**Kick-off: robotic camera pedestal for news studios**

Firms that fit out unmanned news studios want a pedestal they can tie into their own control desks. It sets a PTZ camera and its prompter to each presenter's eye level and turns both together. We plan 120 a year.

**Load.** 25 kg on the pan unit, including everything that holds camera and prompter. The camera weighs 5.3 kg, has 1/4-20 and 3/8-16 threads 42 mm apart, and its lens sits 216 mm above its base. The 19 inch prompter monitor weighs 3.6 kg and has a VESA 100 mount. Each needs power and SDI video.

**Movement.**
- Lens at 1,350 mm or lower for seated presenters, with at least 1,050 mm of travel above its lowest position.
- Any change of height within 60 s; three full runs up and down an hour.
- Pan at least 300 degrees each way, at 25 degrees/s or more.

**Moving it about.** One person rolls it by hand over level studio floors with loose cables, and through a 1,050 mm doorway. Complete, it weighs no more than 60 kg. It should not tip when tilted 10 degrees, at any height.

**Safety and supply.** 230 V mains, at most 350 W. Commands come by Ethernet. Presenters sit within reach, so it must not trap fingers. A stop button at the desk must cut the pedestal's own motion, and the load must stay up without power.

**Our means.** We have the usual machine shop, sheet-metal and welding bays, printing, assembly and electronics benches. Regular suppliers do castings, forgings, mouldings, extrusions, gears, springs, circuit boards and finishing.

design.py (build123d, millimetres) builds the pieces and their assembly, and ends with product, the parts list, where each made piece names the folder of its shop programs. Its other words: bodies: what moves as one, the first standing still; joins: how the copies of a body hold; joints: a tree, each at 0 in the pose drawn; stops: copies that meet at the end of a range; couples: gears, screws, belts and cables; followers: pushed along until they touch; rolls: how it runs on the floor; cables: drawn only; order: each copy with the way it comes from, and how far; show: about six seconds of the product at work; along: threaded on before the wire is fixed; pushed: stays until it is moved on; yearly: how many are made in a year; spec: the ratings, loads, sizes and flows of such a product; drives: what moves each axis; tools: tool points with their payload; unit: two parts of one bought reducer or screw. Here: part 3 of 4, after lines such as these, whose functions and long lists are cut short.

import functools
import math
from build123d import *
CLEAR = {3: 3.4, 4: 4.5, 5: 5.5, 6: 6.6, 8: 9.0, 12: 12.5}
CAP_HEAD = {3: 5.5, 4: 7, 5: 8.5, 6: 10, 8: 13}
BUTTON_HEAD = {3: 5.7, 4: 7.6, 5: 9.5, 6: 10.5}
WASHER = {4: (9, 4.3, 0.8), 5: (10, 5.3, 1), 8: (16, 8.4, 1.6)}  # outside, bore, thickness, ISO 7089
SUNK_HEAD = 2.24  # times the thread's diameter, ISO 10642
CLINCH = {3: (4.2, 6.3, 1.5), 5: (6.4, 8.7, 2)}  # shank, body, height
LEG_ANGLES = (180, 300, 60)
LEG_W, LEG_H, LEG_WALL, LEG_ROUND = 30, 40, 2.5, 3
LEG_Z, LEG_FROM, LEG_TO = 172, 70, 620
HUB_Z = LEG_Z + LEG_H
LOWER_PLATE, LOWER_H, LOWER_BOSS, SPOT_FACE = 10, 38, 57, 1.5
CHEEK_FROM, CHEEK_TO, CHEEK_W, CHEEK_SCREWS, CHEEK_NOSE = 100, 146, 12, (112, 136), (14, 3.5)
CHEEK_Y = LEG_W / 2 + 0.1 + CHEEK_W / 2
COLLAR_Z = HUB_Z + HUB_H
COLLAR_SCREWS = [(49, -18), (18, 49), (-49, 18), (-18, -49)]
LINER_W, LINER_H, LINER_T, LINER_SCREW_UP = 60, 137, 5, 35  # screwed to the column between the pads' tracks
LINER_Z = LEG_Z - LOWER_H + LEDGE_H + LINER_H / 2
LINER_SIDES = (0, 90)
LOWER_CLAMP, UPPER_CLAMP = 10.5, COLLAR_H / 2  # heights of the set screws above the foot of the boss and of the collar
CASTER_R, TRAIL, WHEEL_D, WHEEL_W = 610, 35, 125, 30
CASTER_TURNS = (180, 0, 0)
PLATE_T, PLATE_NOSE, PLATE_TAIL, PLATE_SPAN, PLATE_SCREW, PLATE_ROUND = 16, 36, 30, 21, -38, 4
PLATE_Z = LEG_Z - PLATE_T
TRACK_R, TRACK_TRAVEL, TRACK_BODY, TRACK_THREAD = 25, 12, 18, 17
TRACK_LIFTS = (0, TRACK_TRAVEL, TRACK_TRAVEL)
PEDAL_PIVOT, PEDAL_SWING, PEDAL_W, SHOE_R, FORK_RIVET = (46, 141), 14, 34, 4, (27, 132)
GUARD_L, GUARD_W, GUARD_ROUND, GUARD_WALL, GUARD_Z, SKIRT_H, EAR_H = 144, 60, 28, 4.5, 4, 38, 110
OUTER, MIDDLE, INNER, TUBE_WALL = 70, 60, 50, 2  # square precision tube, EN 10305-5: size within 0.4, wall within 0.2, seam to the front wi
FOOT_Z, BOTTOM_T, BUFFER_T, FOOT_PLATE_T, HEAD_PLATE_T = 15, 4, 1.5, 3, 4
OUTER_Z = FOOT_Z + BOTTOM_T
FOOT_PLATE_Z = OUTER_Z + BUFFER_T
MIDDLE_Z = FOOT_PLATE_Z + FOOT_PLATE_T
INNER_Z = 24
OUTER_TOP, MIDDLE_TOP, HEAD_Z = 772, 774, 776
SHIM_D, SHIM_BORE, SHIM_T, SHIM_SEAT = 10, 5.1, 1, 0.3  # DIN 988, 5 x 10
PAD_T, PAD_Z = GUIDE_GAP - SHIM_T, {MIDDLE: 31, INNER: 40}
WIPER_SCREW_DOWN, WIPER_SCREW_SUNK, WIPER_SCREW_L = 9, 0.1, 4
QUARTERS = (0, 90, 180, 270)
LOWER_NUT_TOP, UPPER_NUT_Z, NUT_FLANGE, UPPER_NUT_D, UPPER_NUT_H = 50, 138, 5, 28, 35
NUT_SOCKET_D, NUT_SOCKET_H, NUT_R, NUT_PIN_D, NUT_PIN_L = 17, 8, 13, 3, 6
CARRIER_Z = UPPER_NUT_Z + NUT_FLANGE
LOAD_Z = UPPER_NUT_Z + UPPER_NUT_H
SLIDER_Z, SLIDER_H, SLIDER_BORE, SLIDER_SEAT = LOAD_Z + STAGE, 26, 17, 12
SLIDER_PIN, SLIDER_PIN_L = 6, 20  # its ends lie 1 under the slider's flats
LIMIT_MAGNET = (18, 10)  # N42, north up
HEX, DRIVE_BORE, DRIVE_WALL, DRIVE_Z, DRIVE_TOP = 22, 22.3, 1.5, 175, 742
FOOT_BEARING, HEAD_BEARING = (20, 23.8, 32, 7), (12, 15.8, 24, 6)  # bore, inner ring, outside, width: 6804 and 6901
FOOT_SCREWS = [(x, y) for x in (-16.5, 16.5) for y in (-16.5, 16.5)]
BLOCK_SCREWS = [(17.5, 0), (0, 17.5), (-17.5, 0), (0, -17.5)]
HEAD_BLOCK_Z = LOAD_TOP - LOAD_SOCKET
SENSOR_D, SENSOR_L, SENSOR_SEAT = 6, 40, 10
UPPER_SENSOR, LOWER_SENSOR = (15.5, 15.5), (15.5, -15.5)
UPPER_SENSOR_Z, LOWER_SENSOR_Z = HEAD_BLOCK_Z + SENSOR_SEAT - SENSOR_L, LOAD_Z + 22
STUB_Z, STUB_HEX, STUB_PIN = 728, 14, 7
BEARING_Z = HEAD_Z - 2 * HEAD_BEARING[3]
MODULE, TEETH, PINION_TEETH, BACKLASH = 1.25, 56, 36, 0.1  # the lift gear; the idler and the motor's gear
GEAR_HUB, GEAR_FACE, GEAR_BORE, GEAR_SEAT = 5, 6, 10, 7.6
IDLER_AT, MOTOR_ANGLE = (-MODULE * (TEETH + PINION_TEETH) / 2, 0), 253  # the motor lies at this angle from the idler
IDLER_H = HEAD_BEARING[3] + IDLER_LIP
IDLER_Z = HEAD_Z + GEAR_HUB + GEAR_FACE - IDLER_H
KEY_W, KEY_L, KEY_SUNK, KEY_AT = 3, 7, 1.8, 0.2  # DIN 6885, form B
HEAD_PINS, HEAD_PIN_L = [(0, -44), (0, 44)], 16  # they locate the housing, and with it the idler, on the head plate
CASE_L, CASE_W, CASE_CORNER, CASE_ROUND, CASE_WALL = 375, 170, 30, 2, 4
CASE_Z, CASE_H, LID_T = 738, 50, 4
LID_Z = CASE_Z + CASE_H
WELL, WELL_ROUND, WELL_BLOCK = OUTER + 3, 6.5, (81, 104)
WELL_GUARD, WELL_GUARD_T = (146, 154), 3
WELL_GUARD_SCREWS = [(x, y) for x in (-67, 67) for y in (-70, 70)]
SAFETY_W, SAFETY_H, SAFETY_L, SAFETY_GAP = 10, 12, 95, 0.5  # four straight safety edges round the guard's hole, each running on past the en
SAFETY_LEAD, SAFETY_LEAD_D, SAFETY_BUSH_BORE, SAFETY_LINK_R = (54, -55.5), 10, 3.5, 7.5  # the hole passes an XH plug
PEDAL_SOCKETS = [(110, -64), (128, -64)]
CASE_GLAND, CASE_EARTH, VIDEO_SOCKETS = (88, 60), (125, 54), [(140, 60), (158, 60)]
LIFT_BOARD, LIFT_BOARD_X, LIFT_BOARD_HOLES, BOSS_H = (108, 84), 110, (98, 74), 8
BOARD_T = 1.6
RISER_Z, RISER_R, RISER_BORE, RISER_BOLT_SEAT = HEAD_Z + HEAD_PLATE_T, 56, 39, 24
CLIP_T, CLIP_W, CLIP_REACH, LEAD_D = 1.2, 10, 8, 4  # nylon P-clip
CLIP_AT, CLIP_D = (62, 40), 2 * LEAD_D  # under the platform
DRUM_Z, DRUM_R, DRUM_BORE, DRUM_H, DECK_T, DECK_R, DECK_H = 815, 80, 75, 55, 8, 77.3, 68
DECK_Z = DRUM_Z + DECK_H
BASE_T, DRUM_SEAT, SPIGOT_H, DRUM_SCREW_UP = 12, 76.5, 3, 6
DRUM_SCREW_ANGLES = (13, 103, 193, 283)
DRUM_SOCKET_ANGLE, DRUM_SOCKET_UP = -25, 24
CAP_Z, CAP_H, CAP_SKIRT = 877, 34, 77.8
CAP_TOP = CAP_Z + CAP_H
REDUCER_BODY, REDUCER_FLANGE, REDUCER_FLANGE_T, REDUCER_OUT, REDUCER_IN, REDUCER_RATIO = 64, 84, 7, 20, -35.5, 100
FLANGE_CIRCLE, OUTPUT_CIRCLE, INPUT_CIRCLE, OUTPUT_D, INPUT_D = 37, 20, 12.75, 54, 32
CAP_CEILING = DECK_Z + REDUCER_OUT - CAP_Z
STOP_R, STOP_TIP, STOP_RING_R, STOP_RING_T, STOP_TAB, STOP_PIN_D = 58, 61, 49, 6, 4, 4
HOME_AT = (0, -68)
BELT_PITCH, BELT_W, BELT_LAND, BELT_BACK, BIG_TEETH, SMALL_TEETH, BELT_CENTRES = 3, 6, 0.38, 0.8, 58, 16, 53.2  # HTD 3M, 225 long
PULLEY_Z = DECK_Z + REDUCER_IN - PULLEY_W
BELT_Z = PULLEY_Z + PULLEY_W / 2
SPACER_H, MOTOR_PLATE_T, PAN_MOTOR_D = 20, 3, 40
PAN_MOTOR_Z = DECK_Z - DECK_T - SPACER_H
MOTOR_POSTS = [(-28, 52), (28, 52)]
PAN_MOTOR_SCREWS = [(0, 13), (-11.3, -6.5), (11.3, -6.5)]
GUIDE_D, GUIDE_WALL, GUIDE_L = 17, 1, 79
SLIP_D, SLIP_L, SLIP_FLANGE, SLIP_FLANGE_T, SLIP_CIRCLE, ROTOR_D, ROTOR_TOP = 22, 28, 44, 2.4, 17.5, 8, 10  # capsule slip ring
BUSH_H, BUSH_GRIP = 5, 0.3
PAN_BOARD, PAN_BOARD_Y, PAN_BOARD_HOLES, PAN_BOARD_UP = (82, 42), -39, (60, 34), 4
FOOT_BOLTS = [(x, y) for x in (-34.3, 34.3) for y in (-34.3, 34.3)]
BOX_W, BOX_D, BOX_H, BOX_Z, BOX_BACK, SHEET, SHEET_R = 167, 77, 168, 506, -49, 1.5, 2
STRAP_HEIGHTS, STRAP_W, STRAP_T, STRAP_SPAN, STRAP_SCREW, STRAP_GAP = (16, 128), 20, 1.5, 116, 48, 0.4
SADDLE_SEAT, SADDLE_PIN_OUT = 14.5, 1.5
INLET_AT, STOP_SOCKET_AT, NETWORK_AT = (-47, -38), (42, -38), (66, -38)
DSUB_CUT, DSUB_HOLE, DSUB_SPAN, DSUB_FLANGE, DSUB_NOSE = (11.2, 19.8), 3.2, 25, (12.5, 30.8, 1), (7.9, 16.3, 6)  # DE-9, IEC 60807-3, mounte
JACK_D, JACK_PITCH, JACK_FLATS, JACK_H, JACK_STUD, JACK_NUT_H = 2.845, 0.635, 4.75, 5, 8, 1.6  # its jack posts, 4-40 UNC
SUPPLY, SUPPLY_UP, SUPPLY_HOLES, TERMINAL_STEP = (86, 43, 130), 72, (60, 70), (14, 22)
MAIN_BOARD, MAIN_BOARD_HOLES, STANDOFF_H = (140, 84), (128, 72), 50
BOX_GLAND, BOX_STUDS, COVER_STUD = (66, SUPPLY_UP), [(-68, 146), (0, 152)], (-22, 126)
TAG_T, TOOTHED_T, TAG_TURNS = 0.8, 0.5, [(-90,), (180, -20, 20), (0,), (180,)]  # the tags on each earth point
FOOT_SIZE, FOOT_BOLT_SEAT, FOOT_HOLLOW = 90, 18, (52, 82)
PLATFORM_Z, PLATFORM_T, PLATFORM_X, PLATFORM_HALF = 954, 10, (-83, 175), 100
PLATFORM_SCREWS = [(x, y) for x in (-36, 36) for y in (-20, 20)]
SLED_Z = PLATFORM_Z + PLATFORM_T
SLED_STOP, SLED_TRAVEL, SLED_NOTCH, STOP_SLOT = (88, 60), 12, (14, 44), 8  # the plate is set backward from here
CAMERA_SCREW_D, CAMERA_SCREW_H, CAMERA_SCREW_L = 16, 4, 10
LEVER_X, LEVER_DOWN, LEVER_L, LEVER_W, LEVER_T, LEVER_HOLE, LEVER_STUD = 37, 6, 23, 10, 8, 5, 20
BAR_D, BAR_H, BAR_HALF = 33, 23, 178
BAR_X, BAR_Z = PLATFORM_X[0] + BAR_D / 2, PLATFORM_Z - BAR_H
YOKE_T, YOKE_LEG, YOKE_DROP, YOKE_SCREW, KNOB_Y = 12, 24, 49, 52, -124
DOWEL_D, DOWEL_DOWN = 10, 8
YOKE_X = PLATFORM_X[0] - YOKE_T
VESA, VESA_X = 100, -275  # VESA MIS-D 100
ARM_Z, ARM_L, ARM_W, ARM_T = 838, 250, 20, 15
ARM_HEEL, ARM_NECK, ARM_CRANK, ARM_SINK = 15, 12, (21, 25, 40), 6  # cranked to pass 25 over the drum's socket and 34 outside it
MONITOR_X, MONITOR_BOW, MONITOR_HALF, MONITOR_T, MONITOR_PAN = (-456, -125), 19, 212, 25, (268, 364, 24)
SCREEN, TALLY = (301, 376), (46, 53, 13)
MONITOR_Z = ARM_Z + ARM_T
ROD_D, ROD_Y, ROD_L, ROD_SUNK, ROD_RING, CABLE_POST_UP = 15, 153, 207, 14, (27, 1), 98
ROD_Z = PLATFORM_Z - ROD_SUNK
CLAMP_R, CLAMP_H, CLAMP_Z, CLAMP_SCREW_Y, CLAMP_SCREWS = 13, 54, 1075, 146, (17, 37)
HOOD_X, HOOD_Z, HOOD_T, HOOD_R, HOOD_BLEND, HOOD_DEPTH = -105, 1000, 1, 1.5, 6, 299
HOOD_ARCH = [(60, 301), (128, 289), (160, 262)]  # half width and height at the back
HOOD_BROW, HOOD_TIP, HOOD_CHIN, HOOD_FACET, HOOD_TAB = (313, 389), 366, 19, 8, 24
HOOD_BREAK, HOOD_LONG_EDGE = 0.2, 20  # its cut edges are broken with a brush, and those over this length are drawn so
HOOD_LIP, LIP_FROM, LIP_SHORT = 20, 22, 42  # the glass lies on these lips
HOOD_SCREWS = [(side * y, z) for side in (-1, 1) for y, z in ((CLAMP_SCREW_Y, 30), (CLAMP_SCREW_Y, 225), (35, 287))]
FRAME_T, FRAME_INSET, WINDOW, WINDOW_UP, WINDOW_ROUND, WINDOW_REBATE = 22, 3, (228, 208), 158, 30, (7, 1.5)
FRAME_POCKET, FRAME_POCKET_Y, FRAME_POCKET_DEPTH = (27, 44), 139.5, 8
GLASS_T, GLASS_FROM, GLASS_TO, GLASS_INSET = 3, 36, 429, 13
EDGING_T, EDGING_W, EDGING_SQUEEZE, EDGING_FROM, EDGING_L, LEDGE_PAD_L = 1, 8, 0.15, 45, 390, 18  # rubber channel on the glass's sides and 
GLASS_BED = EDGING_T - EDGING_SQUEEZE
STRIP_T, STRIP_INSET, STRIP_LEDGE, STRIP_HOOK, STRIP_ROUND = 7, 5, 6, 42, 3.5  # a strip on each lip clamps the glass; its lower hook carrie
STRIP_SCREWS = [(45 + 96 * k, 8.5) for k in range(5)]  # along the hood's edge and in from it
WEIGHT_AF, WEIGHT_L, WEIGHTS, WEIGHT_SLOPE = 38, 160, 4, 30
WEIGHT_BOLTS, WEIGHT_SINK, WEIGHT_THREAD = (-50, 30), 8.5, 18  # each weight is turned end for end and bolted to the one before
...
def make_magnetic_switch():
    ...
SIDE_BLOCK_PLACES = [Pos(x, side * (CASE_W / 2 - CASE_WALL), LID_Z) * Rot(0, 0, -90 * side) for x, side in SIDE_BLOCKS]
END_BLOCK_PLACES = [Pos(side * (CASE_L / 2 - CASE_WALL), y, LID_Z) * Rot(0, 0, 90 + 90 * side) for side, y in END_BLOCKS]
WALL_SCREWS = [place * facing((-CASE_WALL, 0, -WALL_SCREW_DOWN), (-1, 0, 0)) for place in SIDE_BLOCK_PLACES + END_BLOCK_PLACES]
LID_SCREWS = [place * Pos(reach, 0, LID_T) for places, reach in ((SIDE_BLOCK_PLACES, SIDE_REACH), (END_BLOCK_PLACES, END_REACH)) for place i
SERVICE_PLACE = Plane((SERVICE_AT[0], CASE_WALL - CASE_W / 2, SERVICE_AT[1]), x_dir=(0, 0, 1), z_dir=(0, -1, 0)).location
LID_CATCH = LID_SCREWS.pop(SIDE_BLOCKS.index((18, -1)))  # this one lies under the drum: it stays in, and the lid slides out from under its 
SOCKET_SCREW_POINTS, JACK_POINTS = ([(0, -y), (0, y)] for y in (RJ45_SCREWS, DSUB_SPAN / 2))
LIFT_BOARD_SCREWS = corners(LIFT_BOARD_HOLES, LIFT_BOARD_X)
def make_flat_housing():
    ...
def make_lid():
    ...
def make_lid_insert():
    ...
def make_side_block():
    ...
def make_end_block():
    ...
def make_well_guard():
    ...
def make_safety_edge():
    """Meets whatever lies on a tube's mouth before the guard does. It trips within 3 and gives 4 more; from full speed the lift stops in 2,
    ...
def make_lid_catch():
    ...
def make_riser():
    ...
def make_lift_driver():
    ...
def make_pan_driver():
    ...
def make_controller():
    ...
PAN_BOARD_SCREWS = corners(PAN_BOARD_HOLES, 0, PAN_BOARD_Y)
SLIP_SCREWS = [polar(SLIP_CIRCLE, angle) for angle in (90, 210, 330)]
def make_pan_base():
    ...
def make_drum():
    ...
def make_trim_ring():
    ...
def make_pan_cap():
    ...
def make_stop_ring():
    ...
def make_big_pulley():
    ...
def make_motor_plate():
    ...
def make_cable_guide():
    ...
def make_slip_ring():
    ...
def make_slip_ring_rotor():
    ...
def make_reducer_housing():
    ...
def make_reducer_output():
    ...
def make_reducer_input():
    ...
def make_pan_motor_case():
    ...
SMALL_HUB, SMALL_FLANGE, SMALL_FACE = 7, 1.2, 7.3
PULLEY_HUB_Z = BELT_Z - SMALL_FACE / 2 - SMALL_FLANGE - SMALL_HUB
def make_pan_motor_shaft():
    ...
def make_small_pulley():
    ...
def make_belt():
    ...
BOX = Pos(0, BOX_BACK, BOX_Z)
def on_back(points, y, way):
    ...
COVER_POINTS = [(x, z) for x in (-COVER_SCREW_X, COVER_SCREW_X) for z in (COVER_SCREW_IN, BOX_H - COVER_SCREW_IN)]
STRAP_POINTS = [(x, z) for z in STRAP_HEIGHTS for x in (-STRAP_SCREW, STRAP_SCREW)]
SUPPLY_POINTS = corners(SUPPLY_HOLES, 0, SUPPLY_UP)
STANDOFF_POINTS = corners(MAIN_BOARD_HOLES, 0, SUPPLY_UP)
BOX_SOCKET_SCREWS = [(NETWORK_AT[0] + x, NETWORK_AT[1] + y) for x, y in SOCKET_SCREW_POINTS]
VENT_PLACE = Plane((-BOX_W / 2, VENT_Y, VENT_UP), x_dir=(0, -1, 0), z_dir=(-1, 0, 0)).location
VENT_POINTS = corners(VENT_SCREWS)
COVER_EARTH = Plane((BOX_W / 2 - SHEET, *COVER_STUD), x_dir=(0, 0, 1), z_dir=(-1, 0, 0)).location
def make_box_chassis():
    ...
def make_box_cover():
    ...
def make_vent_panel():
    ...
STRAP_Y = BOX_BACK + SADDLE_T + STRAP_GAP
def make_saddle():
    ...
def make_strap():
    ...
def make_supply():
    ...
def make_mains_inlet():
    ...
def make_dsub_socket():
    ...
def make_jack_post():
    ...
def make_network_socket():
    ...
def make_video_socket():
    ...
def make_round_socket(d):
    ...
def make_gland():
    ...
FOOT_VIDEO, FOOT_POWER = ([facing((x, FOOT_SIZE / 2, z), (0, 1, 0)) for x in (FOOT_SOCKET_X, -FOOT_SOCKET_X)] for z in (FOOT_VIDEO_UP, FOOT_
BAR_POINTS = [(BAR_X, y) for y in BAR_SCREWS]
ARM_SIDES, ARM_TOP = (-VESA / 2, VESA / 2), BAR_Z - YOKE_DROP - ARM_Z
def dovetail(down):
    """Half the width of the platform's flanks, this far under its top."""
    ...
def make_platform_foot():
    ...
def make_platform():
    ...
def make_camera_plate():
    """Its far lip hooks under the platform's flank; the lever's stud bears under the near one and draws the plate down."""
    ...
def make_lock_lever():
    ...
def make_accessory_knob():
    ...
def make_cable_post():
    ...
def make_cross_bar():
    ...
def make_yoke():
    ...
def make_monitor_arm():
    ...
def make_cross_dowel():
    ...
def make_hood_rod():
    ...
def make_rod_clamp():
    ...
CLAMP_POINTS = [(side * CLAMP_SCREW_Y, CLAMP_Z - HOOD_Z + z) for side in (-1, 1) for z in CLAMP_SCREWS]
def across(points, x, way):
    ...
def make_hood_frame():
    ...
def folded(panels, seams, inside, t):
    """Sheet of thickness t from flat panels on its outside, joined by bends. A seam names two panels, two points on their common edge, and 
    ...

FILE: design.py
def hood_edges(side):
    """Corners of one half of the hood: along the back, along the brow, and the two ends of the glass's edge."""
    back = [Vector(0, side * y, z) for y, z in HOOD_ARCH]
    brow = [Vector(-HOOD_DEPTH, side * HOOD_BROW[0], HOOD_BROW[1])]
    for a, b in zip(back, back[1:]):
        brow.append(brow[-1] + (b - a).normalized() * HOOD_FACET)
    heel, tip = Vector(0, back[-1].Y, 0), Vector(-HOOD_DEPTH, brow[-1].Y, HOOD_TIP)
    return back, brow, heel, tip, heel + Vector(tip.X, tip.Y - heel.Y, 0) * (HOOD_CHIN / HOOD_DEPTH)


GLASS_PLANE = Plane((-HOOD_CHIN, 0, 0), x_dir=(0, 1, 0), z_dir=(HOOD_TIP, 0, HOOD_DEPTH - HOOD_CHIN))  # z points into the hood, y up the slope
HOOD_CORNER, HOOD_FOOT = (GLASS_PLANE.to_local_coords(point) for point in hood_edges(1)[-2:])
FLARE = math.atan2(HOOD_CORNER.X - HOOD_FOOT.X, HOOD_CORNER.Y)
LIPS = {side: GLASS_PLANE.location * Pos(side * HOOD_FOOT.X, 0) * Rot(0, 0, 90 - side * math.degrees(FLARE)) for side in (1, -1)}  # x runs up the hood's edge
LIP_SCREWS = [lip * place for side, lip in LIPS.items() for place in beneath([(along, side * inward) for along, inward in STRIP_SCREWS], 0)]


def on_lip(up, inward):
    """The point of the far lip that lies this far up the slope and in from the hood's edge."""
    return (up - inward * math.sin(FLARE)) / math.cos(FLARE), inward


def glass_half(up, inward=GLASS_INSET):
    return HOOD_FOOT.X + up * math.tan(FLARE) - inward / math.cos(FLARE)


def make_hood(brushed=True):
    (left_back, left_brow, *_), (right_back, right_brow, *_) = hood_edges(-1), hood_edges(1)
    tab = [left_back[0] + Vector(0, 8, 0), right_back[0] - Vector(0, 8, 0)]
    panels = {"top": [left_back[0], right_back[0], right_brow[0], left_brow[0]], "top tab": tab + [p - Vector(0, 0, HOOD_TAB) for p in tab[::-1]]}
    seams = [("top", "top tab", *tab, HOOD_R)]
    for side in (-1, 1):
        back, brow, heel, tip, chin = hood_edges(side)
        slope = (tip - chin).normalized()
        lip, tab = [chin + slope * LIP_FROM, tip - slope * LIP_SHORT], [heel + Vector(0, 0, 12), back[-1] - Vector(0, 0, 12)]
        inward = GLASS_PLANE.z_dir.cross(slope) * -side
        inward *= math.copysign(1, -side * inward.Y)
        panels |= {(side, k): [back[k], back[k + 1], brow[k + 1], brow[k]] for k in range(2)}
        panels |= {(side, "side"): [back[-1], brow[-1], tip, chin, heel], (side, "lip"): lip + [p + inward * HOOD_LIP for p in lip[::-1]],
                   (side, "tab"): tab + [p - Vector(0, side * HOOD_TAB, 0) for p in tab[::-1]]}
        chain = ["top", (side, 0), (side, 1), (side, "side")]
        seams += [(a, b, back[k], brow[k], HOOD_BLEND) for k, (a, b) in enumerate(zip(chain, chain[1:]))]
        seams += [((side, "side"), (side, "lip"), *lip, HOOD_R), ((side, "side"), (side, "tab"), *tab, HOOD_R)]
    with BuildPart() as hood:
        folded(panels, seams, Vector(-60, 0, 200), HOOD_T)
        drilled(across(HOOD_SCREWS, 0, 1), CLEAR[4] + 0.5, HOOD_T)
        drilled(across(CLAMP_POINTS, 0, 1), CLEAR[5] + 0.5, HOOD_T)
        drilled(LIP_SCREWS, CLEAR[3] + 0.2, HOOD_T)
        if brushed:
            rims = [face for face in hood.faces().filter_by(GeomType.PLANE) if 2 * face.area < HOOD_T * face.outer_wire().length]
            chamfer([edge for face in rims for edge in face.edges() if edge.length > HOOD_LONG_EDGE], HOOD_BREAK)
    return hood.part


def make_glass():
    with BuildPart() as glass:
        with BuildSketch() as outline:
            half = [(glass_half(up), up) for up in (GLASS_FROM, GLASS_TO)]
            Polygon(*half, *[(-y, up) for y, up in half[::-1]], align=None)
            fillet(outline.vertices(), 3)
        extrude(amount=GLASS_T)
    return glass.part


def edging(length):
    """A rubber channel along x; the origin lies on the glass's edge, in the middle of its thickness."""
    with BuildPart() as channel:
        pad((length, EDGING_W), -GLASS_T / 2 - EDGING_T, GLASS_T + 2 * EDGING_T, at=(0, EDGING_W / 2 - EDGING_T))
        pad((length, EDGING_W), -GLASS_T / 2, GLASS_T, at=(0, EDGING_W / 2), mode=CUT)
    return channel.part


def make_glass_edging():
    return edging(EDGING_L)


def make_ledge_pad():
    return edging(LEDGE_PAD_L)


def glass_strip():
    """Its land is screwed down on the lip, and its rebate then squeezes the edging by 15%."""
    def band(beyond, near, far):
        """Reaches this much beyond both ends of the glass, between two distances from the hood's edge."""
        low, high = GLASS_FROM - beyond, GLASS_TO + beyond
        return [on_lip(*point) for point in ((low, near), (high, near), (high, far), (low, far))]

    with BuildPart() as strip:
        with BuildSketch():
            Polygon(*band(EDGING_T + STRIP_LEDGE, STRIP_INSET, STRIP_HOOK), align=None)
        extrude(amount=STRIP_T)
        with BuildSketch() as between_hooks:
            Polygon(*band(EDGING_T - EDGING_W, HOOD_LIP, 2 * STRIP_HOOK), align=None)
            fillet(between_hooks.vertices(), STRIP_ROUND)
        extrude(amount=STRIP_T, mode=CUT)
        with BuildSketch() as rebate:
            Polygon(*band(EDGING_T, GLASS_INSET - EDGING_T, 2 * STRIP_HOOK), align=None)
            fillet(rebate.vertices(), STRIP_ROUND)
        extrude(amount=GLASS_T + 2 * GLASS_BED, mode=CUT)
        drilled(beneath(STRIP_SCREWS, 0), 3, STRIP_T)
    return strip.part


def make_far_glass_strip():
    return glass_strip()


def make_near_glass_strip():
    with BuildPart() as strip:
        add(glass_strip())
        mirror(about=Plane.XZ, mode=Mode.REPLACE)
    return strip.part


WEIGHT_FACE = Pos(WEIGHT_SEAT[0], 0, WEIGHT_SEAT[1]) * Rot(0, 90 + WEIGHT_SLOPE, 0)  # z runs down the stack
BRACKET = Pos(BRACKET_X, 0, PLATFORM_Z)


def make_weight_bracket():
    seat, up = Vector(WEIGHT_SEAT[0] - BRACKET_X, WEIGHT_SEAT[1] - PLATFORM_Z), Vector(*polar(1, 90 - WEIGHT_SLOPE))
    back = PLATFORM_X[1] - BRACKET_X
    toe, knee = seat - up * 12, seat + up * ((back - seat.X) / up.X)
    with BuildPart() as bracket:
        with BuildSketch(Plane.XZ):
            Polygon((0, 0), (0, toe.Y + toe.X * math.tan(math.radians(WEIGHT_SLOPE))), toe, knee, (back, 0), align=None)
        extrude(amount=BRACKET_HALF, both=True)
        tapped([BRACKET.inverse() * WEIGHT_FACE * Pos(0, y, 0) for y in WEIGHT_BOLTS], 8, WEIGHT_THREAD)
        tapped(on_top([(x - BRACKET_X, y) for x, y in BRACKET_SCREWS], 0), 6, 12)
    return bracket.part


def make_counterweight():
    with BuildPart() as weight:
        with BuildSketch(Plane.XZ):
            RegularPolygon(WEIGHT_AF / 2, 6, major_radius=False)
        extrude(amount=WEIGHT_L / 2, both=True)
        counterbored(on_top([(0, y) for y in WEIGHT_BOLTS], WEIGHT_AF / 2), 8, WEIGHT_SINK, WEIGHT_AF)
        tapped(on_top([(0, -y) for y in WEIGHT_BOLTS], WEIGHT_AF / 2), 8, WEIGHT_THREAD)
    return weight.part

def monitor_outline(z):
    front, back = (x - VESA_X for x in MONITOR_X)
    with BuildSketch(Plane.XY.offset(z)) as outline:
        with BuildLine():
            Polyline((front, -MONITOR_HALF), (back, -MONITOR_HALF), (back, MONITOR_HALF), (front, MONITOR_HALF))
            ThreePointArc((front, MONITOR_HALF), (front - MONITOR_BOW, 0), (front, -MONITOR_HALF))
        make_face()
        fillet(outline.vertices(), 9)
    return outline.sketch


TALLY_UP = MONITOR_PAN[2] + MONITOR_T / 2 - 1


def make_tally_lamp():
    front = MONITOR_X[0] - VESA_X
    with BuildPart() as lamp:
        extrude(monitor_outline(-TALLY[2] / 2), amount=TALLY[2])
        pad((2 * TALLY[0], 2 * TALLY[1]), -TALLY[2], 2 * TALLY[2], at=(front, -MONITOR_HALF), mode=Mode.INTERSECT)
    return lamp.part


def make_monitor():
    top, lamp = MONITOR_PAN[2] + MONITOR_T, make_tally_lamp()
    with BuildPart() as monitor:
        extrude(monitor_outline(MONITOR_PAN[2]), amount=MONITOR_T)
        fillet(monitor.edges().group_by(Axis.Z)[-1], 2)
        pad(MONITOR_PAN[:2], 0, MONITOR_PAN[2], 9)
        pad(SCREEN, top - 1.5, 1.5, 2, (-17, 0), CUT)
        with Locations(Pos(0, 0, TALLY_UP), Pos(0, 0, TALLY_UP) * Rot(180, 0, 0)):
            add(lamp, mode=CUT)
        drilled(beneath(corners((VESA, VESA)), 0), 4, 12)
    return monitor.part


def make_camera_base():
    with BuildPart() as base:
        with BuildSketch() as outline:
            Circle(CAMERA_R)
            Rectangle(CAMERA_REAR, 2 * CAMERA_R, align=(Align.MIN, Align.CENTER))
            fillet(outline.vertices().group_by(Axis.X)[-1], 6)
        extrude(amount=CAMERA_BASE_H)
        fillet(base.edges().group_by(Axis.Z)[-1], 2)
        chamfer(base.edges().group_by(Axis.Z)[0], CAMERA_FOOT)
        pad(CAMERA_PANEL, CAMERA_R - 0.6, 0.6, 2, CAMERA_PANEL_AT, CUT, Plane.XZ)
        disc(80.2, CAMERA_BASE_H - 15, 15, mode=CUT)
        pad((8, 130), 12, 34, at=(CAMERA_REAR, 0), mode=CUT)  # connector panel
        for x, d, _ in CAMERA_THREADS:
            drilled(beneath([(x, 0)], 0), d, 10)
    return base.part


TILT_UP = LENS_Z - CAMERA_Z - CAMERA_BASE_H


def camera_arm(y, r):
    with BuildSketch(Plane.XZ.offset(y)) as outline:
        with BuildLine():
            top = ThreePointArc((TILT_X + r, TILT_UP), (TILT_X, TILT_UP + r), (TILT_X - r, TILT_UP))
            Polyline(top @ 1, (TILT_X - r, 0.5), (TILT_X + r, 0.5), top @ 0)
        make_face()
    return outline.sketch


def make_camera_yoke():
    with BuildPart() as yoke:
        with Locations(Pos(TILT_X, -CAMERA_ARM_Y, TILT_UP) * Rot(90, 0, 0)):  # round cover of the tilt drive, in the near arm
            Cylinder(TILT_COVER_R, TILT_COVER_T, align=UP)
        fillet(yoke.edges().filter_by(GeomType.CIRCLE).sort_by(Axis.Y)[0], 5)
        turned([(0, -14.9), (40, -14.9), (40, 0.5), (96, 0.5), (96, 10), (88, 18), (0, 18)])
        for side in (-1, 1):
            loft([camera_arm(side * y, CAMERA_ARM_R) for y in (CAMERA_ARM_Y, CAMERA_R - 5)], ruled=True)
            loft([camera_arm(side * y, CAMERA_ARM_R - step) for y, step in ((CAMERA_R - 5, 1), (CAMERA_R - 1.5, 2), (CAMERA_R, 5))], ruled=True)  # its cover
        with Locations(Pos(TILT_X, 0, TILT_UP) * Rot(90, 0, 0)):
            Cylinder(20.1, 174, mode=CUT)
    return yoke.part


def make_camera_head():
    with BuildPart() as head:
        pad((46, 94), -80, 128, at=(61, 0))
        fillet(head.edges(), 6)
        pad((100, 100), -82, 14, 6, (42, 0))  # cradle
        with Locations(Rot(90, 0, 0)):
            Cylinder(36, 153)
            Cylinder(20, 173.8)
        with Locations(Rot(0, -90, 0)):
            for d, start, length in ((78, -38, 14), (90, -24, 30), (86, 6, 12), (90, 18, 34), (84, 52, LENS_REACH - 52)):  # mount and lens rings
                with Locations((0, 0, start)):
                    Cylinder(d / 2, length, align=UP)
        drilled([facing((-LENS_REACH, 0, 0), (-1, 0, 0))], 72, 6)
        drilled(on_top([(61, -12), (61, 12)], 48), 6, 5)
    return head.part


# ---- Standard parts

def make_screw(standard, m, length):
    with BuildPart() as screw:
        if standard == "ISO10642":
            turned([(0, -length), (m / 2, -length), (m / 2, (1 - SUNK_HEAD) * m / 2), (SUNK_HEAD * m / 2, 0), (0, 0)])
        else:
            disc(m, -length, length)
        if standard == "ISO4762":
            turned([(0, 0), (CAP_HEAD[m] / 2, 0), (CAP_HEAD[m] / 2, 0.9 * m), (0.45 * CAP_HEAD[m], m), (0, m)])
        if standard == "ISO7380":
            r = BUTTON_HEAD[m] / 2
            turned([(0, 0), (r, 0), (r, 0.08 * m), (0.9 * r, 0.22 * m), (0.45 * r, 0.55 * m), (0, 0.55 * m)])
        if standard == "ISO4017":
            hexagon(CAP_HEAD[m], 0, 0.66 * m)
        else:
            top, key = {"ISO4762": (m, 0.8), "ISO7380": (0.55 * m, 0.6), "ISO10642": (0, 0.6), "ISO4026": (0, 0.5)}[standard]
            hexagon(key * m, top - 0.42 * m, m, CUT)
    return screw.part


def make_camera_screw(d):
    with BuildPart() as screw:
        disc(d, -CAMERA_SCREW_L, CAMERA_SCREW_L)
        disc(CAMERA_SCREW_D, 0, CAMERA_SCREW_H)
        pad((CAMERA_SCREW_D, 1.6), CAMERA_SCREW_H - 1.5, 1.5, mode=CUT)
    return screw.part


def make_sleeve(outside, bore, length):
    with BuildPart() as part:
        turned(sleeve(outside, bore, length))
    return part.part


def make_pin(d, length):
    with BuildPart() as pin:
        disc(d, 0, length)
    return pin.part


def make_nut(flats, m, height):
    with BuildPart() as nut:
        hexagon(flats, 0, height)
        disc(m, 0, height, mode=CUT)
    return nut.part


def make_clinch_nut(m):
    shank, body, height = CLINCH[m]
    with BuildPart() as nut:
        turned([(m / 2, -0.9), (shank / 2, -0.9), (shank / 2, 0), (body / 2, 0), (body / 2, height), (m / 2, height)])
    return nut.part


def make_cable_clip(d):
    with BuildPart() as clip:
        with BuildSketch(Plane.XZ):
            Rectangle(d / 2 + CLIP_REACH + CLIP_W / 2, 2 * CLIP_T, align=(Align.MIN, Align.MIN))
            with Locations((0, d / 2 + CLIP_T)):
                Circle(d / 2 + CLIP_T)
                Circle(d / 2, mode=CUT)
        extrude(amount=CLIP_W / 2, both=True)
        drilled([Pos(d / 2 + CLIP_REACH, 0, 2 * CLIP_T)], 4.4, 2 * CLIP_T)
    return clip.part


def make_earth_tag():
    with BuildPart() as tag:
        disc(8, 0, TAG_T)
        pad((12, 4), 0, TAG_T, at=(8, 0))
        pad((7, 4), 0, 4, at=(12.5, 0))
        disc(4.3, 0, TAG_T, mode=CUT)
    return tag.part


# ---- Where things stand

LEGS = [Rot(0, 0, a) for a in LEG_ANGLES]
TIPS = [leg * Pos(CASTER_R, 0, 0) for leg in LEGS]
CASTERS = [Pos(*polar(CASTER_R, a)) * Rot(0, 0, turn) for a, turn in zip(LEG_ANGLES, CASTER_TURNS)]
AXLES = [caster * Pos(TRAIL, 0, WHEEL_D / 2) * Rot(-90, 0, 0) for caster in CASTERS]
AXLE_WASHERS = [axle * Pos(0, 0, -GUARD_W / 2) * Rot(180, 0, 0) for axle in AXLES]
PEDALS = [caster * Pos(PEDAL_PIVOT[0], 0, PEDAL_PIVOT[1]) for caster in CASTERS]
TRACK_LOCKS = [tip * Pos(TRACK_R, 0, LEG_Z) for tip in TIPS]
LINERS = around(OUTER / 2, LINER_Z, LINER_SIDES)
MOUTHS = ((MIDDLE, OUTER_TOP), (INNER, MIDDLE_TOP))  # the tube that is guided, and the top of the one round it
PADS = [place for size, z in PAD_Z.items() for place in guides(size, SHIM_T, z)]
SHIMS = [place * Pos(0, 0, -SHIM_T) for place in PADS] + [place for size, top in MOUTHS for place in guides(size, PAD_T, top - WIPER_SCREW_DOWN)]
SAFETY_EDGES = [Rot(0, 0, angle) * Pos(WELL / 2, SAFETY_GAP - WELL / 2, CASE_Z - WELL_GUARD_T) for angle in QUARTERS]
SLIP_RING = Pos(0, 0, DRUM_Z + BASE_T)
NINE_PIN = [(SERVICE_PLACE * Pos(0, 0, CASE_WALL), CASE_WALL), (BOX * Pos(*STOP_SOCKET_AT, BOX_H), SHEET)]  # each with the thickness of its panel
WEIGHT_PLACES = [WEIGHT_FACE * Pos(0, 0, (k + 0.5) * WEIGHT_AF) * Rot(0, 0, 180 * k) for k in range(WEIGHTS)]
GEARS = [Pos(0, 0, HEAD_Z), Pos(*MOTOR_AT, HEAD_Z) * Rot(0, 0, 2 * MOTOR_ANGLE)]
IDLER = Pos(*IDLER_AT, IDLER_Z) * Rot(0, 0, 180 / PINION_TEETH)
PAN_MOTOR = Pos(0, BELT_CENTRES, PAN_MOTOR_Z)
SMALL_PULLEY = Pos(0, BELT_CENTRES, PULLEY_HUB_Z)
LIFT_BOARD_Z, PAN_BOARD_Z = CASE_Z + CASE_WALL + BOSS_H, DRUM_Z + BASE_T + PAN_BOARD_UP
HOOD = Pos(HOOD_X, 0, HOOD_Z)
GLASS = HOOD * GLASS_PLANE.offset(HOOD_T + GLASS_BED).location
EDGINGS = [HOOD * lip * Pos(EDGING_FROM + EDGING_L / 2, side * GLASS_INSET, HOOD_T + GLASS_BED + GLASS_T / 2) * Rot(90 - 90 * side, 0, 0) for side, lip in LIPS.items()]
LEDGE_PADS = [GLASS * Pos(side * (glass_half(up, STRIP_HOOK) + LEDGE_PAD_L / 2), up, GLASS_T / 2) * Rot(0, 0, turn) for up, turn in ((GLASS_FROM, 0), (GLASS_TO, 180)) for side in LIPS]
CLAMPS = [Pos(BAR_X, ROD_Y, CLAMP_Z + CLAMP_H / 2), Pos(BAR_X, -ROD_Y, CLAMP_Z + CLAMP_H / 2) * Rot(180, 0, 0)]
TILT_AT = (CAMERA_X + TILT_X, 0, LENS_Z)
INSIDE_BACK = BOX * Pos(0, -SHEET, 0) * Rot(90, 0, 0)  # x across the box, y up, z toward its cover
EARTH_STUDS = [INSIDE_BACK * Pos(*point) for point in BOX_STUDS] + [BOX * COVER_EARTH]  # mains lead alone; supply, column and cover; cover
EARTH_POINTS = list(zip(EARTH_STUDS + [Pos(*CASE_EARTH, LIFT_BOARD_Z)], TAG_TURNS))
EARTH_WASHERS = [point for point, _ in EARTH_POINTS]  # under the tags, on the bare pads
EARTH_TAGS = [point * Pos(0, 0, TOOTHED_T + k * TAG_T) * Rot(0, 0, turn) for point, turns in EARTH_POINTS for k, turn in enumerate(turns)]
EARTH_TOPS = [point * Pos(0, 0, TOOTHED_T + len(turns) * TAG_T) for point, turns in EARTH_POINTS]
CLIP = Pos(*CLIP_AT, PLATFORM_Z) * Rot(180, 0, 0)
CLIP_WASHER = CLIP * Pos(CLIP_D / 2 + CLIP_REACH, 0, 2 * CLIP_T)
LEVER = Pos(LEVER_X, LEVER_T - LEVER_STUD - dovetail(LEVER_DOWN - LEVER_HOLE / 2), SLED_Z - LEVER_DOWN) * Rot(90, 0, 0)
CAMERA_SCREWS = beneath([(CAMERA_X + x, 0) for x, _, _ in CAMERA_THREADS], SLED_Z + CAMERA_SCREW_H + 0.2)


def within(frame, places):
    return [frame * place for place in places]


def on_washers(places, m):
    return [place * Pos(0, 0, WASHER[m][2]) for place in places]


CLAMP_WASHERS = within(HOOD, across(CLAMP_POINTS, FRAME_POCKET_DEPTH - FRAME_T - HOOD_T, -1))


# name: standard, thread, length, places
# Set screws, and the screws of the column's drive and of the pan drive, go in with thread locker
SCREWS = {
    "Hub bolt": ("ISO4762", 6, 60, beneath(HUB_POSTS, LEG_Z - LOWER_PLATE + SPOT_FACE)),
    "Cheek screw": ("ISO4762", 5, 20, beneath(CHEEK_POINTS, LEG_Z - LOWER_PLATE + SPOT_FACE)),
    "Collar screw": ("ISO4762", 5, 45, beneath(COLLAR_SCREWS, HUB_Z)),
    "Liner fixing screw": ("ISO10642", 4, 8, [liner * place for liner in LINERS for place in on_top(LINER_POINTS, LINER_T)]),
    "Liner screw": ("ISO4026", 8, 16, [place for z in (LEG_Z - LOWER_H + LOWER_CLAMP, COLLAR_Z + UPPER_CLAMP) for place in around(OUTER / 2 + LINER_T + 16, z, LINER_SIDES)]),  # 1 N m: they take out the play, the ledge takes the weight
    "Caster plate screw": ("ISO4762", 6, 20, [tip * beneath([(PLATE_SCREW, 0)], PLATE_Z + 7)[0] for tip in TIPS]),
    "Axle bolt": ("ISO4017", 8, 70, on_washers(AXLE_WASHERS, 8)),
    "Anchor screw": ("ISO7380", 5, 12, beneath([(0, 0)], FOOT_Z - 1.2)),
    "Wiper screw": ("ISO4026", 3, WIPER_SCREW_L, [place * Pos(0, 0, -WIPER_SCREW_SUNK) for mouth in MOUTHS for place in wiper_screws(*mouth)]),  # with a locking patch; they only peg the tongues
    "Foot block screw": ("ISO10642", 3, 12, beneath(FOOT_SCREWS, FOOT_PLATE_Z)),
    "Nut screw": ("ISO4762", 3, 12, beneath(BLOCK_SCREWS, UPPER_NUT_Z)),
    "Head block screw": ("ISO10642", 4, 12, on_top(BLOCK_SCREWS, RISER_Z)),
    "Gearmotor screw": ("ISO10642", 4, 12, beneath(GEARMOTOR_SCREWS, CASE_Z)),
    "Idler screw": ("ISO10642", 5, 25, [IDLER * Pos(0, 0, IDLER_H)]),
    "Gear screw": ("ISO7380", 4, 8, [gear * Pos(0, 0, GEAR_SEAT + 1) for gear in GEARS]),
    "Riser bolt": ("ISO4762", 6, 40, on_top(RISER_BOLTS, RISER_Z + RISER_BOLT_SEAT)),
    "Wall screw": ("ISO7380", 4, 12, WALL_SCREWS),
    "Lid screw": ("ISO7380", 4, 12, LID_SCREWS),
    "Well guard screw": ("ISO4762", 4, 8, beneath(WELL_GUARD_SCREWS, CASE_Z - WELL_GUARD_T)),
    "Lift driver screw": ("ISO7380", 3, 8, on_top(LIFT_BOARD_SCREWS, LIFT_BOARD_Z + BOARD_T)),
    "Earth screw": ("ISO7380", 4, 8, EARTH_TOPS[-1:]),
    "Pan base bolt": ("ISO4762", 6, 16, on_top(PAN_BOLTS, DRUM_Z + BASE_T - 7)),
    "Pan driver screw": ("ISO7380", 3, 12, on_top(PAN_BOARD_SCREWS, PAN_BOARD_Z + BOARD_T)),
    "Slip ring screw": ("ISO7380", 3, 8, within(SLIP_RING, on_top(SLIP_SCREWS, SLIP_FLANGE_T))),
    "Clip screw": ("ISO7380", 4, 10, on_washers([CLIP_WASHER], 4)),
    "Drum screw": ("ISO7380", 4, 10, around(DRUM_R, DRUM_Z + DRUM_SCREW_UP, DRUM_SCREW_ANGLES)),
    "Reducer screw": ("ISO4762", 3, 14, on_top(ring_of(FLANGE_CIRCLE, 12), DECK_Z + REDUCER_FLANGE_T)),
    "Pulley screw": ("ISO4762", 3, 10, beneath(ring_of(INPUT_CIRCLE, 6), PULLEY_Z)),
    "Pulley set screw": ("ISO4026", 3, 3, within(SMALL_PULLEY, around(5, SMALL_HUB / 2, [0]) + around(5.5, SMALL_HUB / 2, [90]))),
    "Pan motor screw": ("ISO7380", 3, 6, within(PAN_MOTOR, beneath(PAN_MOTOR_SCREWS, -MOTOR_PLATE_T))),
    "Motor plate screw": ("ISO4762", 4, 30, beneath(MOTOR_POSTS, PAN_MOTOR_Z - MOTOR_PLATE_T)),
    "Cap screw": ("ISO4762", 3, 8, on_top(ring_of(OUTPUT_CIRCLE, 12), CAP_TOP - 4)),
    "Strap screw": ("ISO4762", 5, 35, within(BOX, on_back(STRAP_POINTS, STRAP_Y + STRAP_T - BOX_BACK, 1))),
    "Supply screw": ("ISO7380", 3, 6, within(BOX, on_back(SUPPLY_POINTS, 0, 1))),
    "Standoff screw": ("ISO7380", 3, 8, within(BOX, on_back(STANDOFF_POINTS, 0, 1))),
    "Controller screw": ("ISO7380", 3, 8, within(INSIDE_BACK, on_top(STANDOFF_POINTS, STANDOFF_H + BOARD_T))),
    "Socket screw": ("ISO7380", 3, 6, within(BOX, on_top(BOX_SOCKET_SCREWS, BOX_H))),
    "Vent screw": ("ISO7380", 3, 6, within(BOX * VENT_PLACE, on_top(VENT_POINTS, SHEET))),
    "Cover screw": ("ISO7380", 3, 6, within(BOX, on_back(COVER_POINTS, -BOX_D, -1))),
    "Foot bolt": ("ISO4762", 6, 30, on_top(FOOT_BOLTS, CAP_TOP + FOOT_BOLT_SEAT)),
    "Platform screw": ("ISO10642", 6, 20, on_top(PLATFORM_SCREWS, SLED_Z)),
    "Cross bar screw": ("ISO10642", 6, 20, on_top(BAR_POINTS, SLED_Z)),
    "Bracket screw": ("ISO10642", 6, 20, on_top(BRACKET_SCREWS, SLED_Z)),
    "Plate stop screw": ("ISO4762", 4, 6, beneath([SLED_STOP], SLED_Z)),
    "Lever stud": ("ISO4026", 5, LEVER_STUD, [LEVER * Pos(0, 0, LEVER_T)]),
    "Yoke screw": ("ISO4762", 6, 45, across([(y, BAR_Z + BAR_H / 2) for y in (-YOKE_SCREW, YOKE_SCREW)], BAR_X + BAR_D / 2, 1)),
    "Arm screw": ("ISO4762", 6, 50, beneath([(YOKE_X + YOKE_T / 2, y) for y in ARM_SIDES], ARM_Z + ARM_TOP - ARM_NECK + ARM_SINK)),
    "Monitor screw": ("ISO4762", 4, 25, beneath(corners((VESA, VESA), VESA_X), ARM_Z)),
    "Rod screw": ("ISO10642", 6, 20, beneath([(BAR_X, -ROD_Y), (BAR_X, ROD_Y)], BAR_Z)),
    "Hood screw": ("ISO7380", 4, 12, within(HOOD, across(HOOD_SCREWS, 0, 1))),
    "Glass strip screw": ("ISO7380", 3, 8, within(HOOD, LIP_SCREWS)),
    "Clamp screw": ("ISO4762", 5, 25, on_washers(CLAMP_WASHERS, 5)),
    "Rod set screw": ("ISO4026", 5, 6, across([(y, CLAMP_Z + z) for y in (-ROD_Y, ROD_Y) for z in CLAMP_SCREWS], BAR_X + ROD_D / 2 + 6, 1)),
    "Weight bolt": ("ISO4762", 8, 45, [weight * Pos(0, y, WEIGHT_AF / 2 - WEIGHT_SINK) for weight in WEIGHT_PLACES for y in WEIGHT_BOLTS]),
}


def placed(piece, places):
    return [place * piece for place in places]


def screws(name):
    *size, places = SCREWS[name]
    return placed(make_screw(*size), places)


if __name__ == "__main__":
    assembly = Compound(children=[
        Pos(0, 0, LEG_Z) * make_lower_hub(),  # Lower hub-1
        Pos(0, 0, HUB_Z) * make_upper_hub(),  # Upper hub-1
        *placed(make_hub_post(), on_top(HUB_POSTS, LEG_Z)),  # Hub post
        *placed(make_hub_cheek(), on_top([(-(CHEEK_FROM + CHEEK_TO) / 2, side * CHEEK_Y) for side in (-1, 1)], LEG_Z)),  # Hub cheek
        Pos(0, 0, COLLAR_Z) * make_column_collar(),  # Column collar-1
        *placed(make_clamp_liner(), LINERS),  # Clamp liner
        *placed(make_leg(), [leg * Pos(LEG_FROM, 0, LEG_Z + LEG_H / 2) for leg in LEGS]),  # Leg
        *placed(make_leg_end_block(), [leg * Pos(LEG_TO, 0, LEG_Z + LEG_H / 2) for leg in LEGS]),  # Leg end block
        *placed(make_caster_plate(), [tip * Pos(0, 0, PLATE_Z) for tip in TIPS]),  # Caster plate
        *placed(make_caster_stem(), CASTERS),  # Caster stem
        *placed(make_caster_fork(), CASTERS),  # Caster fork
        *placed(make_caster_wheel(), AXLES),  # Caster wheel
        *placed(make_caster_pedal(), PEDALS),  # Caster pedal
        *placed(make_cable_guard(), [caster * Pos(TRAIL, 0, GUARD_Z) for caster in CASTERS]),  # Cable guard
        *placed(make_guard_knob(), [axle * Pos(0, 0, GUARD_W / 2) for axle in AXLES]),  # Guard knob
        *placed(make_sleeve(*WASHER[8]), AXLE_WASHERS),  # Axle washer
        *placed(make_track_lock_body(), TRACK_LOCKS),  # Track lock body
        *placed(make_track_lock_pin(), [lock * Pos(0, 0, lift) for lock, lift in zip(TRACK_LOCKS, TRACK_LIFTS)]),  # Track lock pin
        Pos(0, 0, OUTER_Z) * make_outer_tube(),  # Outer tube-1
        Pos(0, 0, FOOT_Z) * make_bottom_plate(),  # Bottom plate-1
        Pos(0, 0, OUTER_Z) * make_buffer(),  # Buffer-1
        Pos(0, 0, FOOT_Z - 1.2) * make_sleeve(15, 5.3, 1.2),  # Anchor washer-1
        Pos(0, 0, MIDDLE_Z) * make_middle_tube(),  # Middle tube-1
        Pos(0, 0, FOOT_PLATE_Z) * make_foot_plate(),  # Foot plate-1
        Pos(0, 0, INNER_Z) * make_inner_tube(),  # Inner tube-1
        Pos(0, 0, HEAD_Z) * make_head_plate(),  # Head plate-1
        *placed(make_sleeve(4, 2.4, HEAD_PIN_L), on_top(HEAD_PINS, RISER_Z - HEAD_PIN_L - 0.3)),  # Head plate pin
        Pos(*SAFETY_LEAD, CASE_Z - WELL_GUARD_T) * make_sleeve(SAFETY_LEAD_D, SAFETY_BUSH_BORE, WELL_GUARD_T + CASE_WALL),  # Lead bush-1
        *placed(make_glide_pad(), PADS),  # Glide pad
        *placed(make_sleeve(SHIM_D, SHIM_BORE, SHIM_T), SHIMS),  # Shim ring
        *placed(make_outer_wiper(), [Pos(0, 0, OUTER_TOP) * Rot(0, 0, turn) for turn in (0, 180)]),  # Outer wiper
        *placed(make_middle_wiper(), [Pos(0, 0, MIDDLE_TOP) * Rot(0, 0, turn) for turn in (0, 180)]),  # Middle wiper
        Pos(0, 0, OUTER_Z) * make_solid_screw(),  # Solid screw-1
        Pos(0, 0, MIDDLE_Z) * make_lower_nut(),  # Lower nut-1
        Pos(0, 0, LOWER_NUT_TOP) * make_hollow_screw(),  # Hollow screw-1
        *placed(make_sleeve(NUT_PIN_D, 1.8, NUT_PIN_L), [place * Pos(0, 0, -NUT_PIN_L) for place in nut_pins(LOWER_NUT_TOP)]),  # Nut pin
        Pos(0, 0, UPPER_NUT_Z) * make_upper_nut(),  # Upper nut-1
        Pos(0, 0, MIDDLE_Z) * make_foot_block(),  # Foot block-1
        Pos(0, 0, MIDDLE_Z) * make_inner_ring(FOOT_BEARING),  # Foot bearing inner ring-1
        Pos(0, 0, MIDDLE_Z) * make_outer_ring(FOOT_BEARING),  # Foot bearing outer ring-1
        Pos(0, 0, MIDDLE_Z - 1.2) * make_circlip(),  # Circlip-1
        Pos(0, 0, CARRIER_Z) * make_nut_carrier(),  # Nut carrier-1
        Pos(0, 0, LOAD_Z) * make_load_tube(),  # Load tube-1
        Pos(0, 0, HEAD_BLOCK_Z) * make_head_block(),  # Head block-1
        Pos(0, 0, SLIDER_Z) * make_slider(),  # Slider-1
        Pos(-SLIDER_PIN_L / 2, 0, SLIDER_Z + SLIDER_PIN) * Rot(0, 90, 0) * make_sleeve(4, 2.4, SLIDER_PIN_L),  # Slider pin-1
        Pos(0, 0, SLIDER_Z + SLIDER_H - LIMIT_MAGNET[1]) * make_pin(*LIMIT_MAGNET),  # Limit magnet-1
        Pos(0, 0, DRIVE_Z) * make_drive_tube(),  # Drive tube-1
        Pos(0, 0, DRIVE_Z) * make_steady_ring(),  # Steady ring-1
        Pos(0, 0, STUB_Z) * make_stub_shaft(),  # Stub shaft-1
        Pos(-13, 0, STUB_Z + STUB_PIN) * Rot(0, 90, 0) * make_sleeve(4, 2.4, 26),  # Stub pin-1
        *placed(make_inner_ring(HEAD_BEARING), [Pos(0, 0, BEARING_Z + k * HEAD_BEARING[3]) for k in range(2)]),  # Head bearing inner ring
        *placed(make_outer_ring(HEAD_BEARING), [Pos(0, 0, BEARING_Z + k * HEAD_BEARING[3]) for k in range(2)]),  # Head bearing outer ring

        GEARS[0] * make_lift_gear(),  # Lift gear-1
        GEARS[1] * make_motor_gear(),  # Motor gear-1
        IDLER * make_idler_gear(),  # Idler gear-1
        IDLER * make_idler_stud(),  # Idler stud-1
        IDLER * make_inner_ring(HEAD_BEARING),  # Idler bearing inner ring-1
        IDLER * make_outer_ring(HEAD_BEARING),  # Idler bearing outer ring-1
        *placed(make_key(), [gear * Pos(GEAR_BORE / 2 - KEY_SUNK, 0, KEY_AT) for gear in GEARS]),  # Key
        *placed(make_sleeve(12, 4.3, 1), [gear * Pos(0, 0, GEAR_SEAT) for gear in GEARS]),  # Gear washer
        Pos(*MOTOR_AT, FLOOR_Z) * make_gearmotor_case(),  # Lift gearmotor-1
        GEARS[1] * make_gearmotor_shaft(),  # Lift gearmotor shaft-1
        *placed(make_magnetic_switch(), [Pos(*UPPER_SENSOR, UPPER_SENSOR_Z), Pos(*LOWER_SENSOR, LOWER_SENSOR_Z)]),  # Limit switch
        Pos(0, 0, CASE_Z) * make_flat_housing(),  # Flat housing-1
        Pos(0, 0, LID_Z) * make_lid(),  # Lid-1
        Pos(0, 0, LID_Z) * make_lid_insert(),  # Lid insert-1
        LID_CATCH * Pos(0, 0, -LID_T) * make_lid_catch(),  # Lid catch-1
        *placed(make_side_block(), SIDE_BLOCK_PLACES),  # Side block
        *placed(make_end_block(), END_BLOCK_PLACES),  # End block
        Pos(0, 0, CASE_Z - WELL_GUARD_T) * make_well_guard(),  # Well guard-1
        *placed(make_safety_edge(), SAFETY_EDGES),  # Safety edge
        Pos(0, 0, RISER_Z) * make_riser(),  # Riser-1
        Pos(LIFT_BOARD_X, 0, LIFT_BOARD_Z) * make_lift_driver(),  # Lift driver-1
        *placed(make_dsub_socket(), [panel for panel, _ in NINE_PIN]),  # Nine pin socket
        *placed(make_jack_post(), [panel * place for panel, _ in NINE_PIN for place in on_top(JACK_POINTS, DSUB_FLANGE[2])]),  # Jack post
        *placed(make_nut(JACK_FLATS, JACK_D, JACK_NUT_H), [panel * place for panel, thick in NINE_PIN for place in beneath(JACK_POINTS, -thick)]),  # Jack nut
        *placed(make_video_socket(), beneath(VIDEO_SOCKETS, CASE_Z) + within(Pos(0, 0, CAP_TOP), FOOT_VIDEO)),  # Video socket
        *placed(make_round_socket(8), within(Pos(0, 0, CAP_TOP), FOOT_POWER)),  # Payload socket
        *placed(make_round_socket(8), beneath(PEDAL_SOCKETS, CASE_Z)),  # Foot switch socket
        *placed(make_gland(), beneath([CASE_GLAND], CASE_Z) + within(BOX, on_back([BOX_GLAND], 0, 1))),  # Cable gland
        *placed(make_earth_tag(), EARTH_TAGS),  # Earth tag
        *placed(make_sleeve(8, 4.3, TOOTHED_T), EARTH_WASHERS),  # Toothed washer
        Pos(0, 0, DRUM_Z) * make_pan_base(),  # Pan base-1
        SLIP_RING * make_slip_ring(),  # Slip ring-1
        SLIP_RING * make_slip_ring_rotor(),  # Slip ring rotor-1
        SLIP_RING * Pos(0, 0, ROTOR_TOP - BUSH_H) * make_sleeve(GUIDE_D - 2 * GUIDE_WALL + BUSH_GRIP, ROTOR_D - BUSH_GRIP, BUSH_H),  # Rotor bush-1
        *placed(make_sleeve(6, 3.2, PAN_BOARD_UP), on_top(PAN_BOARD_SCREWS, DRUM_Z + BASE_T)),  # Board spacer
        Pos(0, PAN_BOARD_Y, PAN_BOARD_Z) * make_pan_driver(),  # Pan driver-1
        Pos(0, 0, DRUM_Z) * make_drum(),  # Drum-1
        Pos(0, 0, DRUM_Z + DRUM_H) * make_trim_ring(),  # Trim ring-1
        around(DRUM_R, DRUM_Z + DRUM_SOCKET_UP, [DRUM_SOCKET_ANGLE])[0] * make_round_socket(12),  # Drum socket-1
        Pos(0, 0, DECK_Z) * make_reducer_housing(),  # Reducer housing-1
        Pos(0, 0, DECK_Z) * make_reducer_output(),  # Reducer output-1
        Pos(0, 0, DECK_Z) * make_reducer_input(),  # Reducer input-1
        Pos(0, 0, PULLEY_Z) * make_big_pulley(),  # Big pulley-1
        SMALL_PULLEY * make_small_pulley(),  # Small pulley-1
        Pos(0, 0, BELT_Z) * make_belt(),  # Belt-1
        PAN_MOTOR * make_pan_motor_case(),  # Pan motor-1
        PAN_MOTOR * make_pan_motor_shaft(),  # Pan motor shaft-1
        PAN_MOTOR * Pos(0, 0, -MOTOR_PLATE_T) * make_motor_plate(),  # Motor plate-1
        *placed(make_sleeve(8, 4.3, SPACER_H), on_top(MOTOR_POSTS, PAN_MOTOR_Z)),  # Motor spacer
        Pos(0, 0, DECK_Z) * make_stop_ring(),  # Stop ring-1
        Pos(STOP_R, 0, DECK_Z - 7.5) * make_pin(STOP_PIN_D, 10),  # Stop pin-1
        Pos(*HOME_AT, CAP_Z + CAP_CEILING - 2 - SENSOR_L) * make_magnetic_switch(),  # Home switch-1
        Pos(*HOME_AT, CAP_Z + CAP_CEILING) * make_pin(6, 3),  # Home magnet-1
        Pos(0, 0, CAP_Z) * make_pan_cap(),  # Pan cap-1
        Pos(0, 0, CAP_TOP - GUIDE_L) * make_cable_guide(),  # Cable guide-1
        CLIP * make_cable_clip(CLIP_D),  # Lead clip-1
        CLIP_WASHER * make_sleeve(*WASHER[4]),  # Clip washer-1
        BOX * make_box_chassis(),  # Box chassis-1
        BOX * make_box_cover(),  # Box cover-1
        BOX * VENT_PLACE * make_vent_panel(),  # Vent panel-1
        *placed(make_saddle(), [BOX * Pos(0, 0, z) * Rot(-90, 0, 0) for z in STRAP_HEIGHTS]),  # Saddle
        *placed(make_pin(4, 10), [facing((0, SADDLE_PIN_OUT - OUTER / 2, BOX_Z + z), (0, -1, 0)) for z in STRAP_HEIGHTS]),  # Saddle pin
        *placed(make_strap(), [Pos(0, 0, BOX_Z + z) for z in STRAP_HEIGHTS]),  # Strap
        *placed(make_clinch_nut(3), within(BOX, on_back(COVER_POINTS, 2 * SHEET - BOX_D, 1)) + within(BOX * VENT_PLACE, beneath(VENT_POINTS, -SHEET))),  # Small clinch nut
        *placed(make_clinch_nut(5), within(INSIDE_BACK, on_top(STRAP_POINTS, 0))),  # Large clinch nut
        INSIDE_BACK * Pos(0, SUPPLY_UP) * make_supply(),  # Power supply-1
        *placed(make_nut(5.5, 3, STANDOFF_H), within(INSIDE_BACK, on_top(STANDOFF_POINTS, 0))),  # Standoff
        INSIDE_BACK * Pos(0, SUPPLY_UP, STANDOFF_H) * make_controller(),  # Controller-1
        BOX * Pos(*INLET_AT, BOX_H) * make_mains_inlet(),  # Mains inlet-1
        BOX * Pos(*NETWORK_AT, BOX_H - SHEET) * make_network_socket(),  # Network socket-1
        INSIDE_BACK * Pos(*BOX_GLAND) * make_nut(20, 16, 4),  # Gland nut-1
        *placed(make_pin(4, 12), [stud * Pos(0, 0, -SHEET) for stud in EARTH_STUDS]),  # Earth stud
        *placed(make_nut(7, 4, 3.2), EARTH_TOPS[:-1]),  # Earth nut
        Pos(0, 0, CAP_TOP) * make_platform_foot(),  # Platform foot-1
        Pos(0, 0, PLATFORM_Z) * make_platform(),  # Platform-1
        Pos(0, 0, SLED_Z) * make_camera_plate(),  # Camera plate-1
        LEVER * make_lock_lever(),  # Lock lever-1
        Pos(BAR_X, 0, BAR_Z) * make_cross_bar(),  # Cross bar-1
        Pos(YOKE_X, 0, BAR_Z) * make_yoke(),  # Yoke-1
        Pos(YOKE_X + YOKE_T / 2, KNOB_Y, PLATFORM_Z) * make_accessory_knob(),  # Accessory knob-1
        *placed(make_monitor_arm(), [Pos(YOKE_X, y, ARM_Z) for y in ARM_SIDES]),  # Monitor arm
        *placed(make_cross_dowel(), [Pos(YOKE_X + YOKE_T / 2, y, BAR_Z - DOWEL_DOWN) for y in ARM_SIDES]),  # Cross dowel
        Pos(VESA_X, 0, MONITOR_Z) * make_monitor(),  # Monitor-1
        *placed(make_tally_lamp(), [Pos(VESA_X, 0, MONITOR_Z + TALLY_UP) * Rot(flip, 0, 0) for flip in (0, 180)]),  # Tally lamp
        *placed(make_hood_rod(), [Pos(BAR_X, y, ROD_Z) for y in (ROD_Y, -ROD_Y)]),  # Hood rod
        Pos(BAR_X + ROD_D / 2, ROD_Y, ROD_Z + CABLE_POST_UP) * Rot(0, 90, 0) * make_cable_post(),  # Cable post-1
        *placed(make_rod_clamp(), CLAMPS),  # Rod clamp
        *placed(make_sleeve(*WASHER[5]), CLAMP_WASHERS),  # Clamp washer
        HOOD * Pos(-HOOD_T, 0, 0) * make_hood_frame(),  # Hood frame-1
        HOOD * make_hood(),  # Hood-1
        GLASS * make_glass(),  # Glass-1
        *placed(make_glass_edging(), EDGINGS),  # Glass edging
        *placed(make_ledge_pad(), LEDGE_PADS),  # Ledge pad
        HOOD * LIPS[1] * Pos(0, 0, HOOD_T) * make_far_glass_strip(),  # Far glass strip-1
        HOOD * LIPS[-1] * Pos(0, 0, HOOD_T) * make_near_glass_strip(),  # Near glass strip-1
        BRACKET * make_weight_bracket(),  # Weight bracket-1
        *placed(make_counterweight(), WEIGHT_PLACES),  # Counterweight
        Pos(CAMERA_X, 0, CAMERA_Z) * make_camera_base(),  # Camera base-1
        Pos(CAMERA_X, 0, CAMERA_Z + CAMERA_BASE_H) * make_camera_yoke(),  # Camera yoke-1
        Pos(TILT_AT) * make_camera_head(),  # Camera head-1
        CAMERA_SCREWS[0] * make_camera_screw(CAMERA_THREADS[0][1]),  # Small camera screw-1
        CAMERA_SCREWS[1] * make_camera_screw(CAMERA_THREADS[1][1]),  # Large camera screw-1
        *screws("Hub bolt"),  # Hub bolt
        *screws("Cheek screw"),  # Cheek screw
        *screws("Collar screw"),  # Collar screw
        *screws("Liner fixing screw"),  # Liner fixing screw
        *screws("Liner screw"),  # Liner screw
        *screws("Caster plate screw"),  # Caster plate screw
        *screws("Axle bolt"),  # Axle bolt
        *screws("Anchor screw"),  # Anchor screw
        *screws("Wiper screw"),  # Wiper screw
        *screws("Foot block screw"),  # Foot block screw
        *screws("Nut screw"),  # Nut screw
        *screws("Head block screw"),  # Head block screw
        *screws("Gearmotor screw"),  # Gearmotor screw
        *screws("Idler screw"),  # Idler screw
        *screws("Gear screw"),  # Gear screw
        *screws("Riser bolt"),  # Riser bolt
        *screws("Wall screw"),  # Wall screw
        *screws("Lid screw"),  # Lid screw
        *screws("Well guard screw"),  # Well guard screw
        *screws("Lift driver screw"),  # Lift driver screw
        *screws("Earth screw"),  # Earth screw
        *screws("Pan base bolt"),  # Pan base bolt
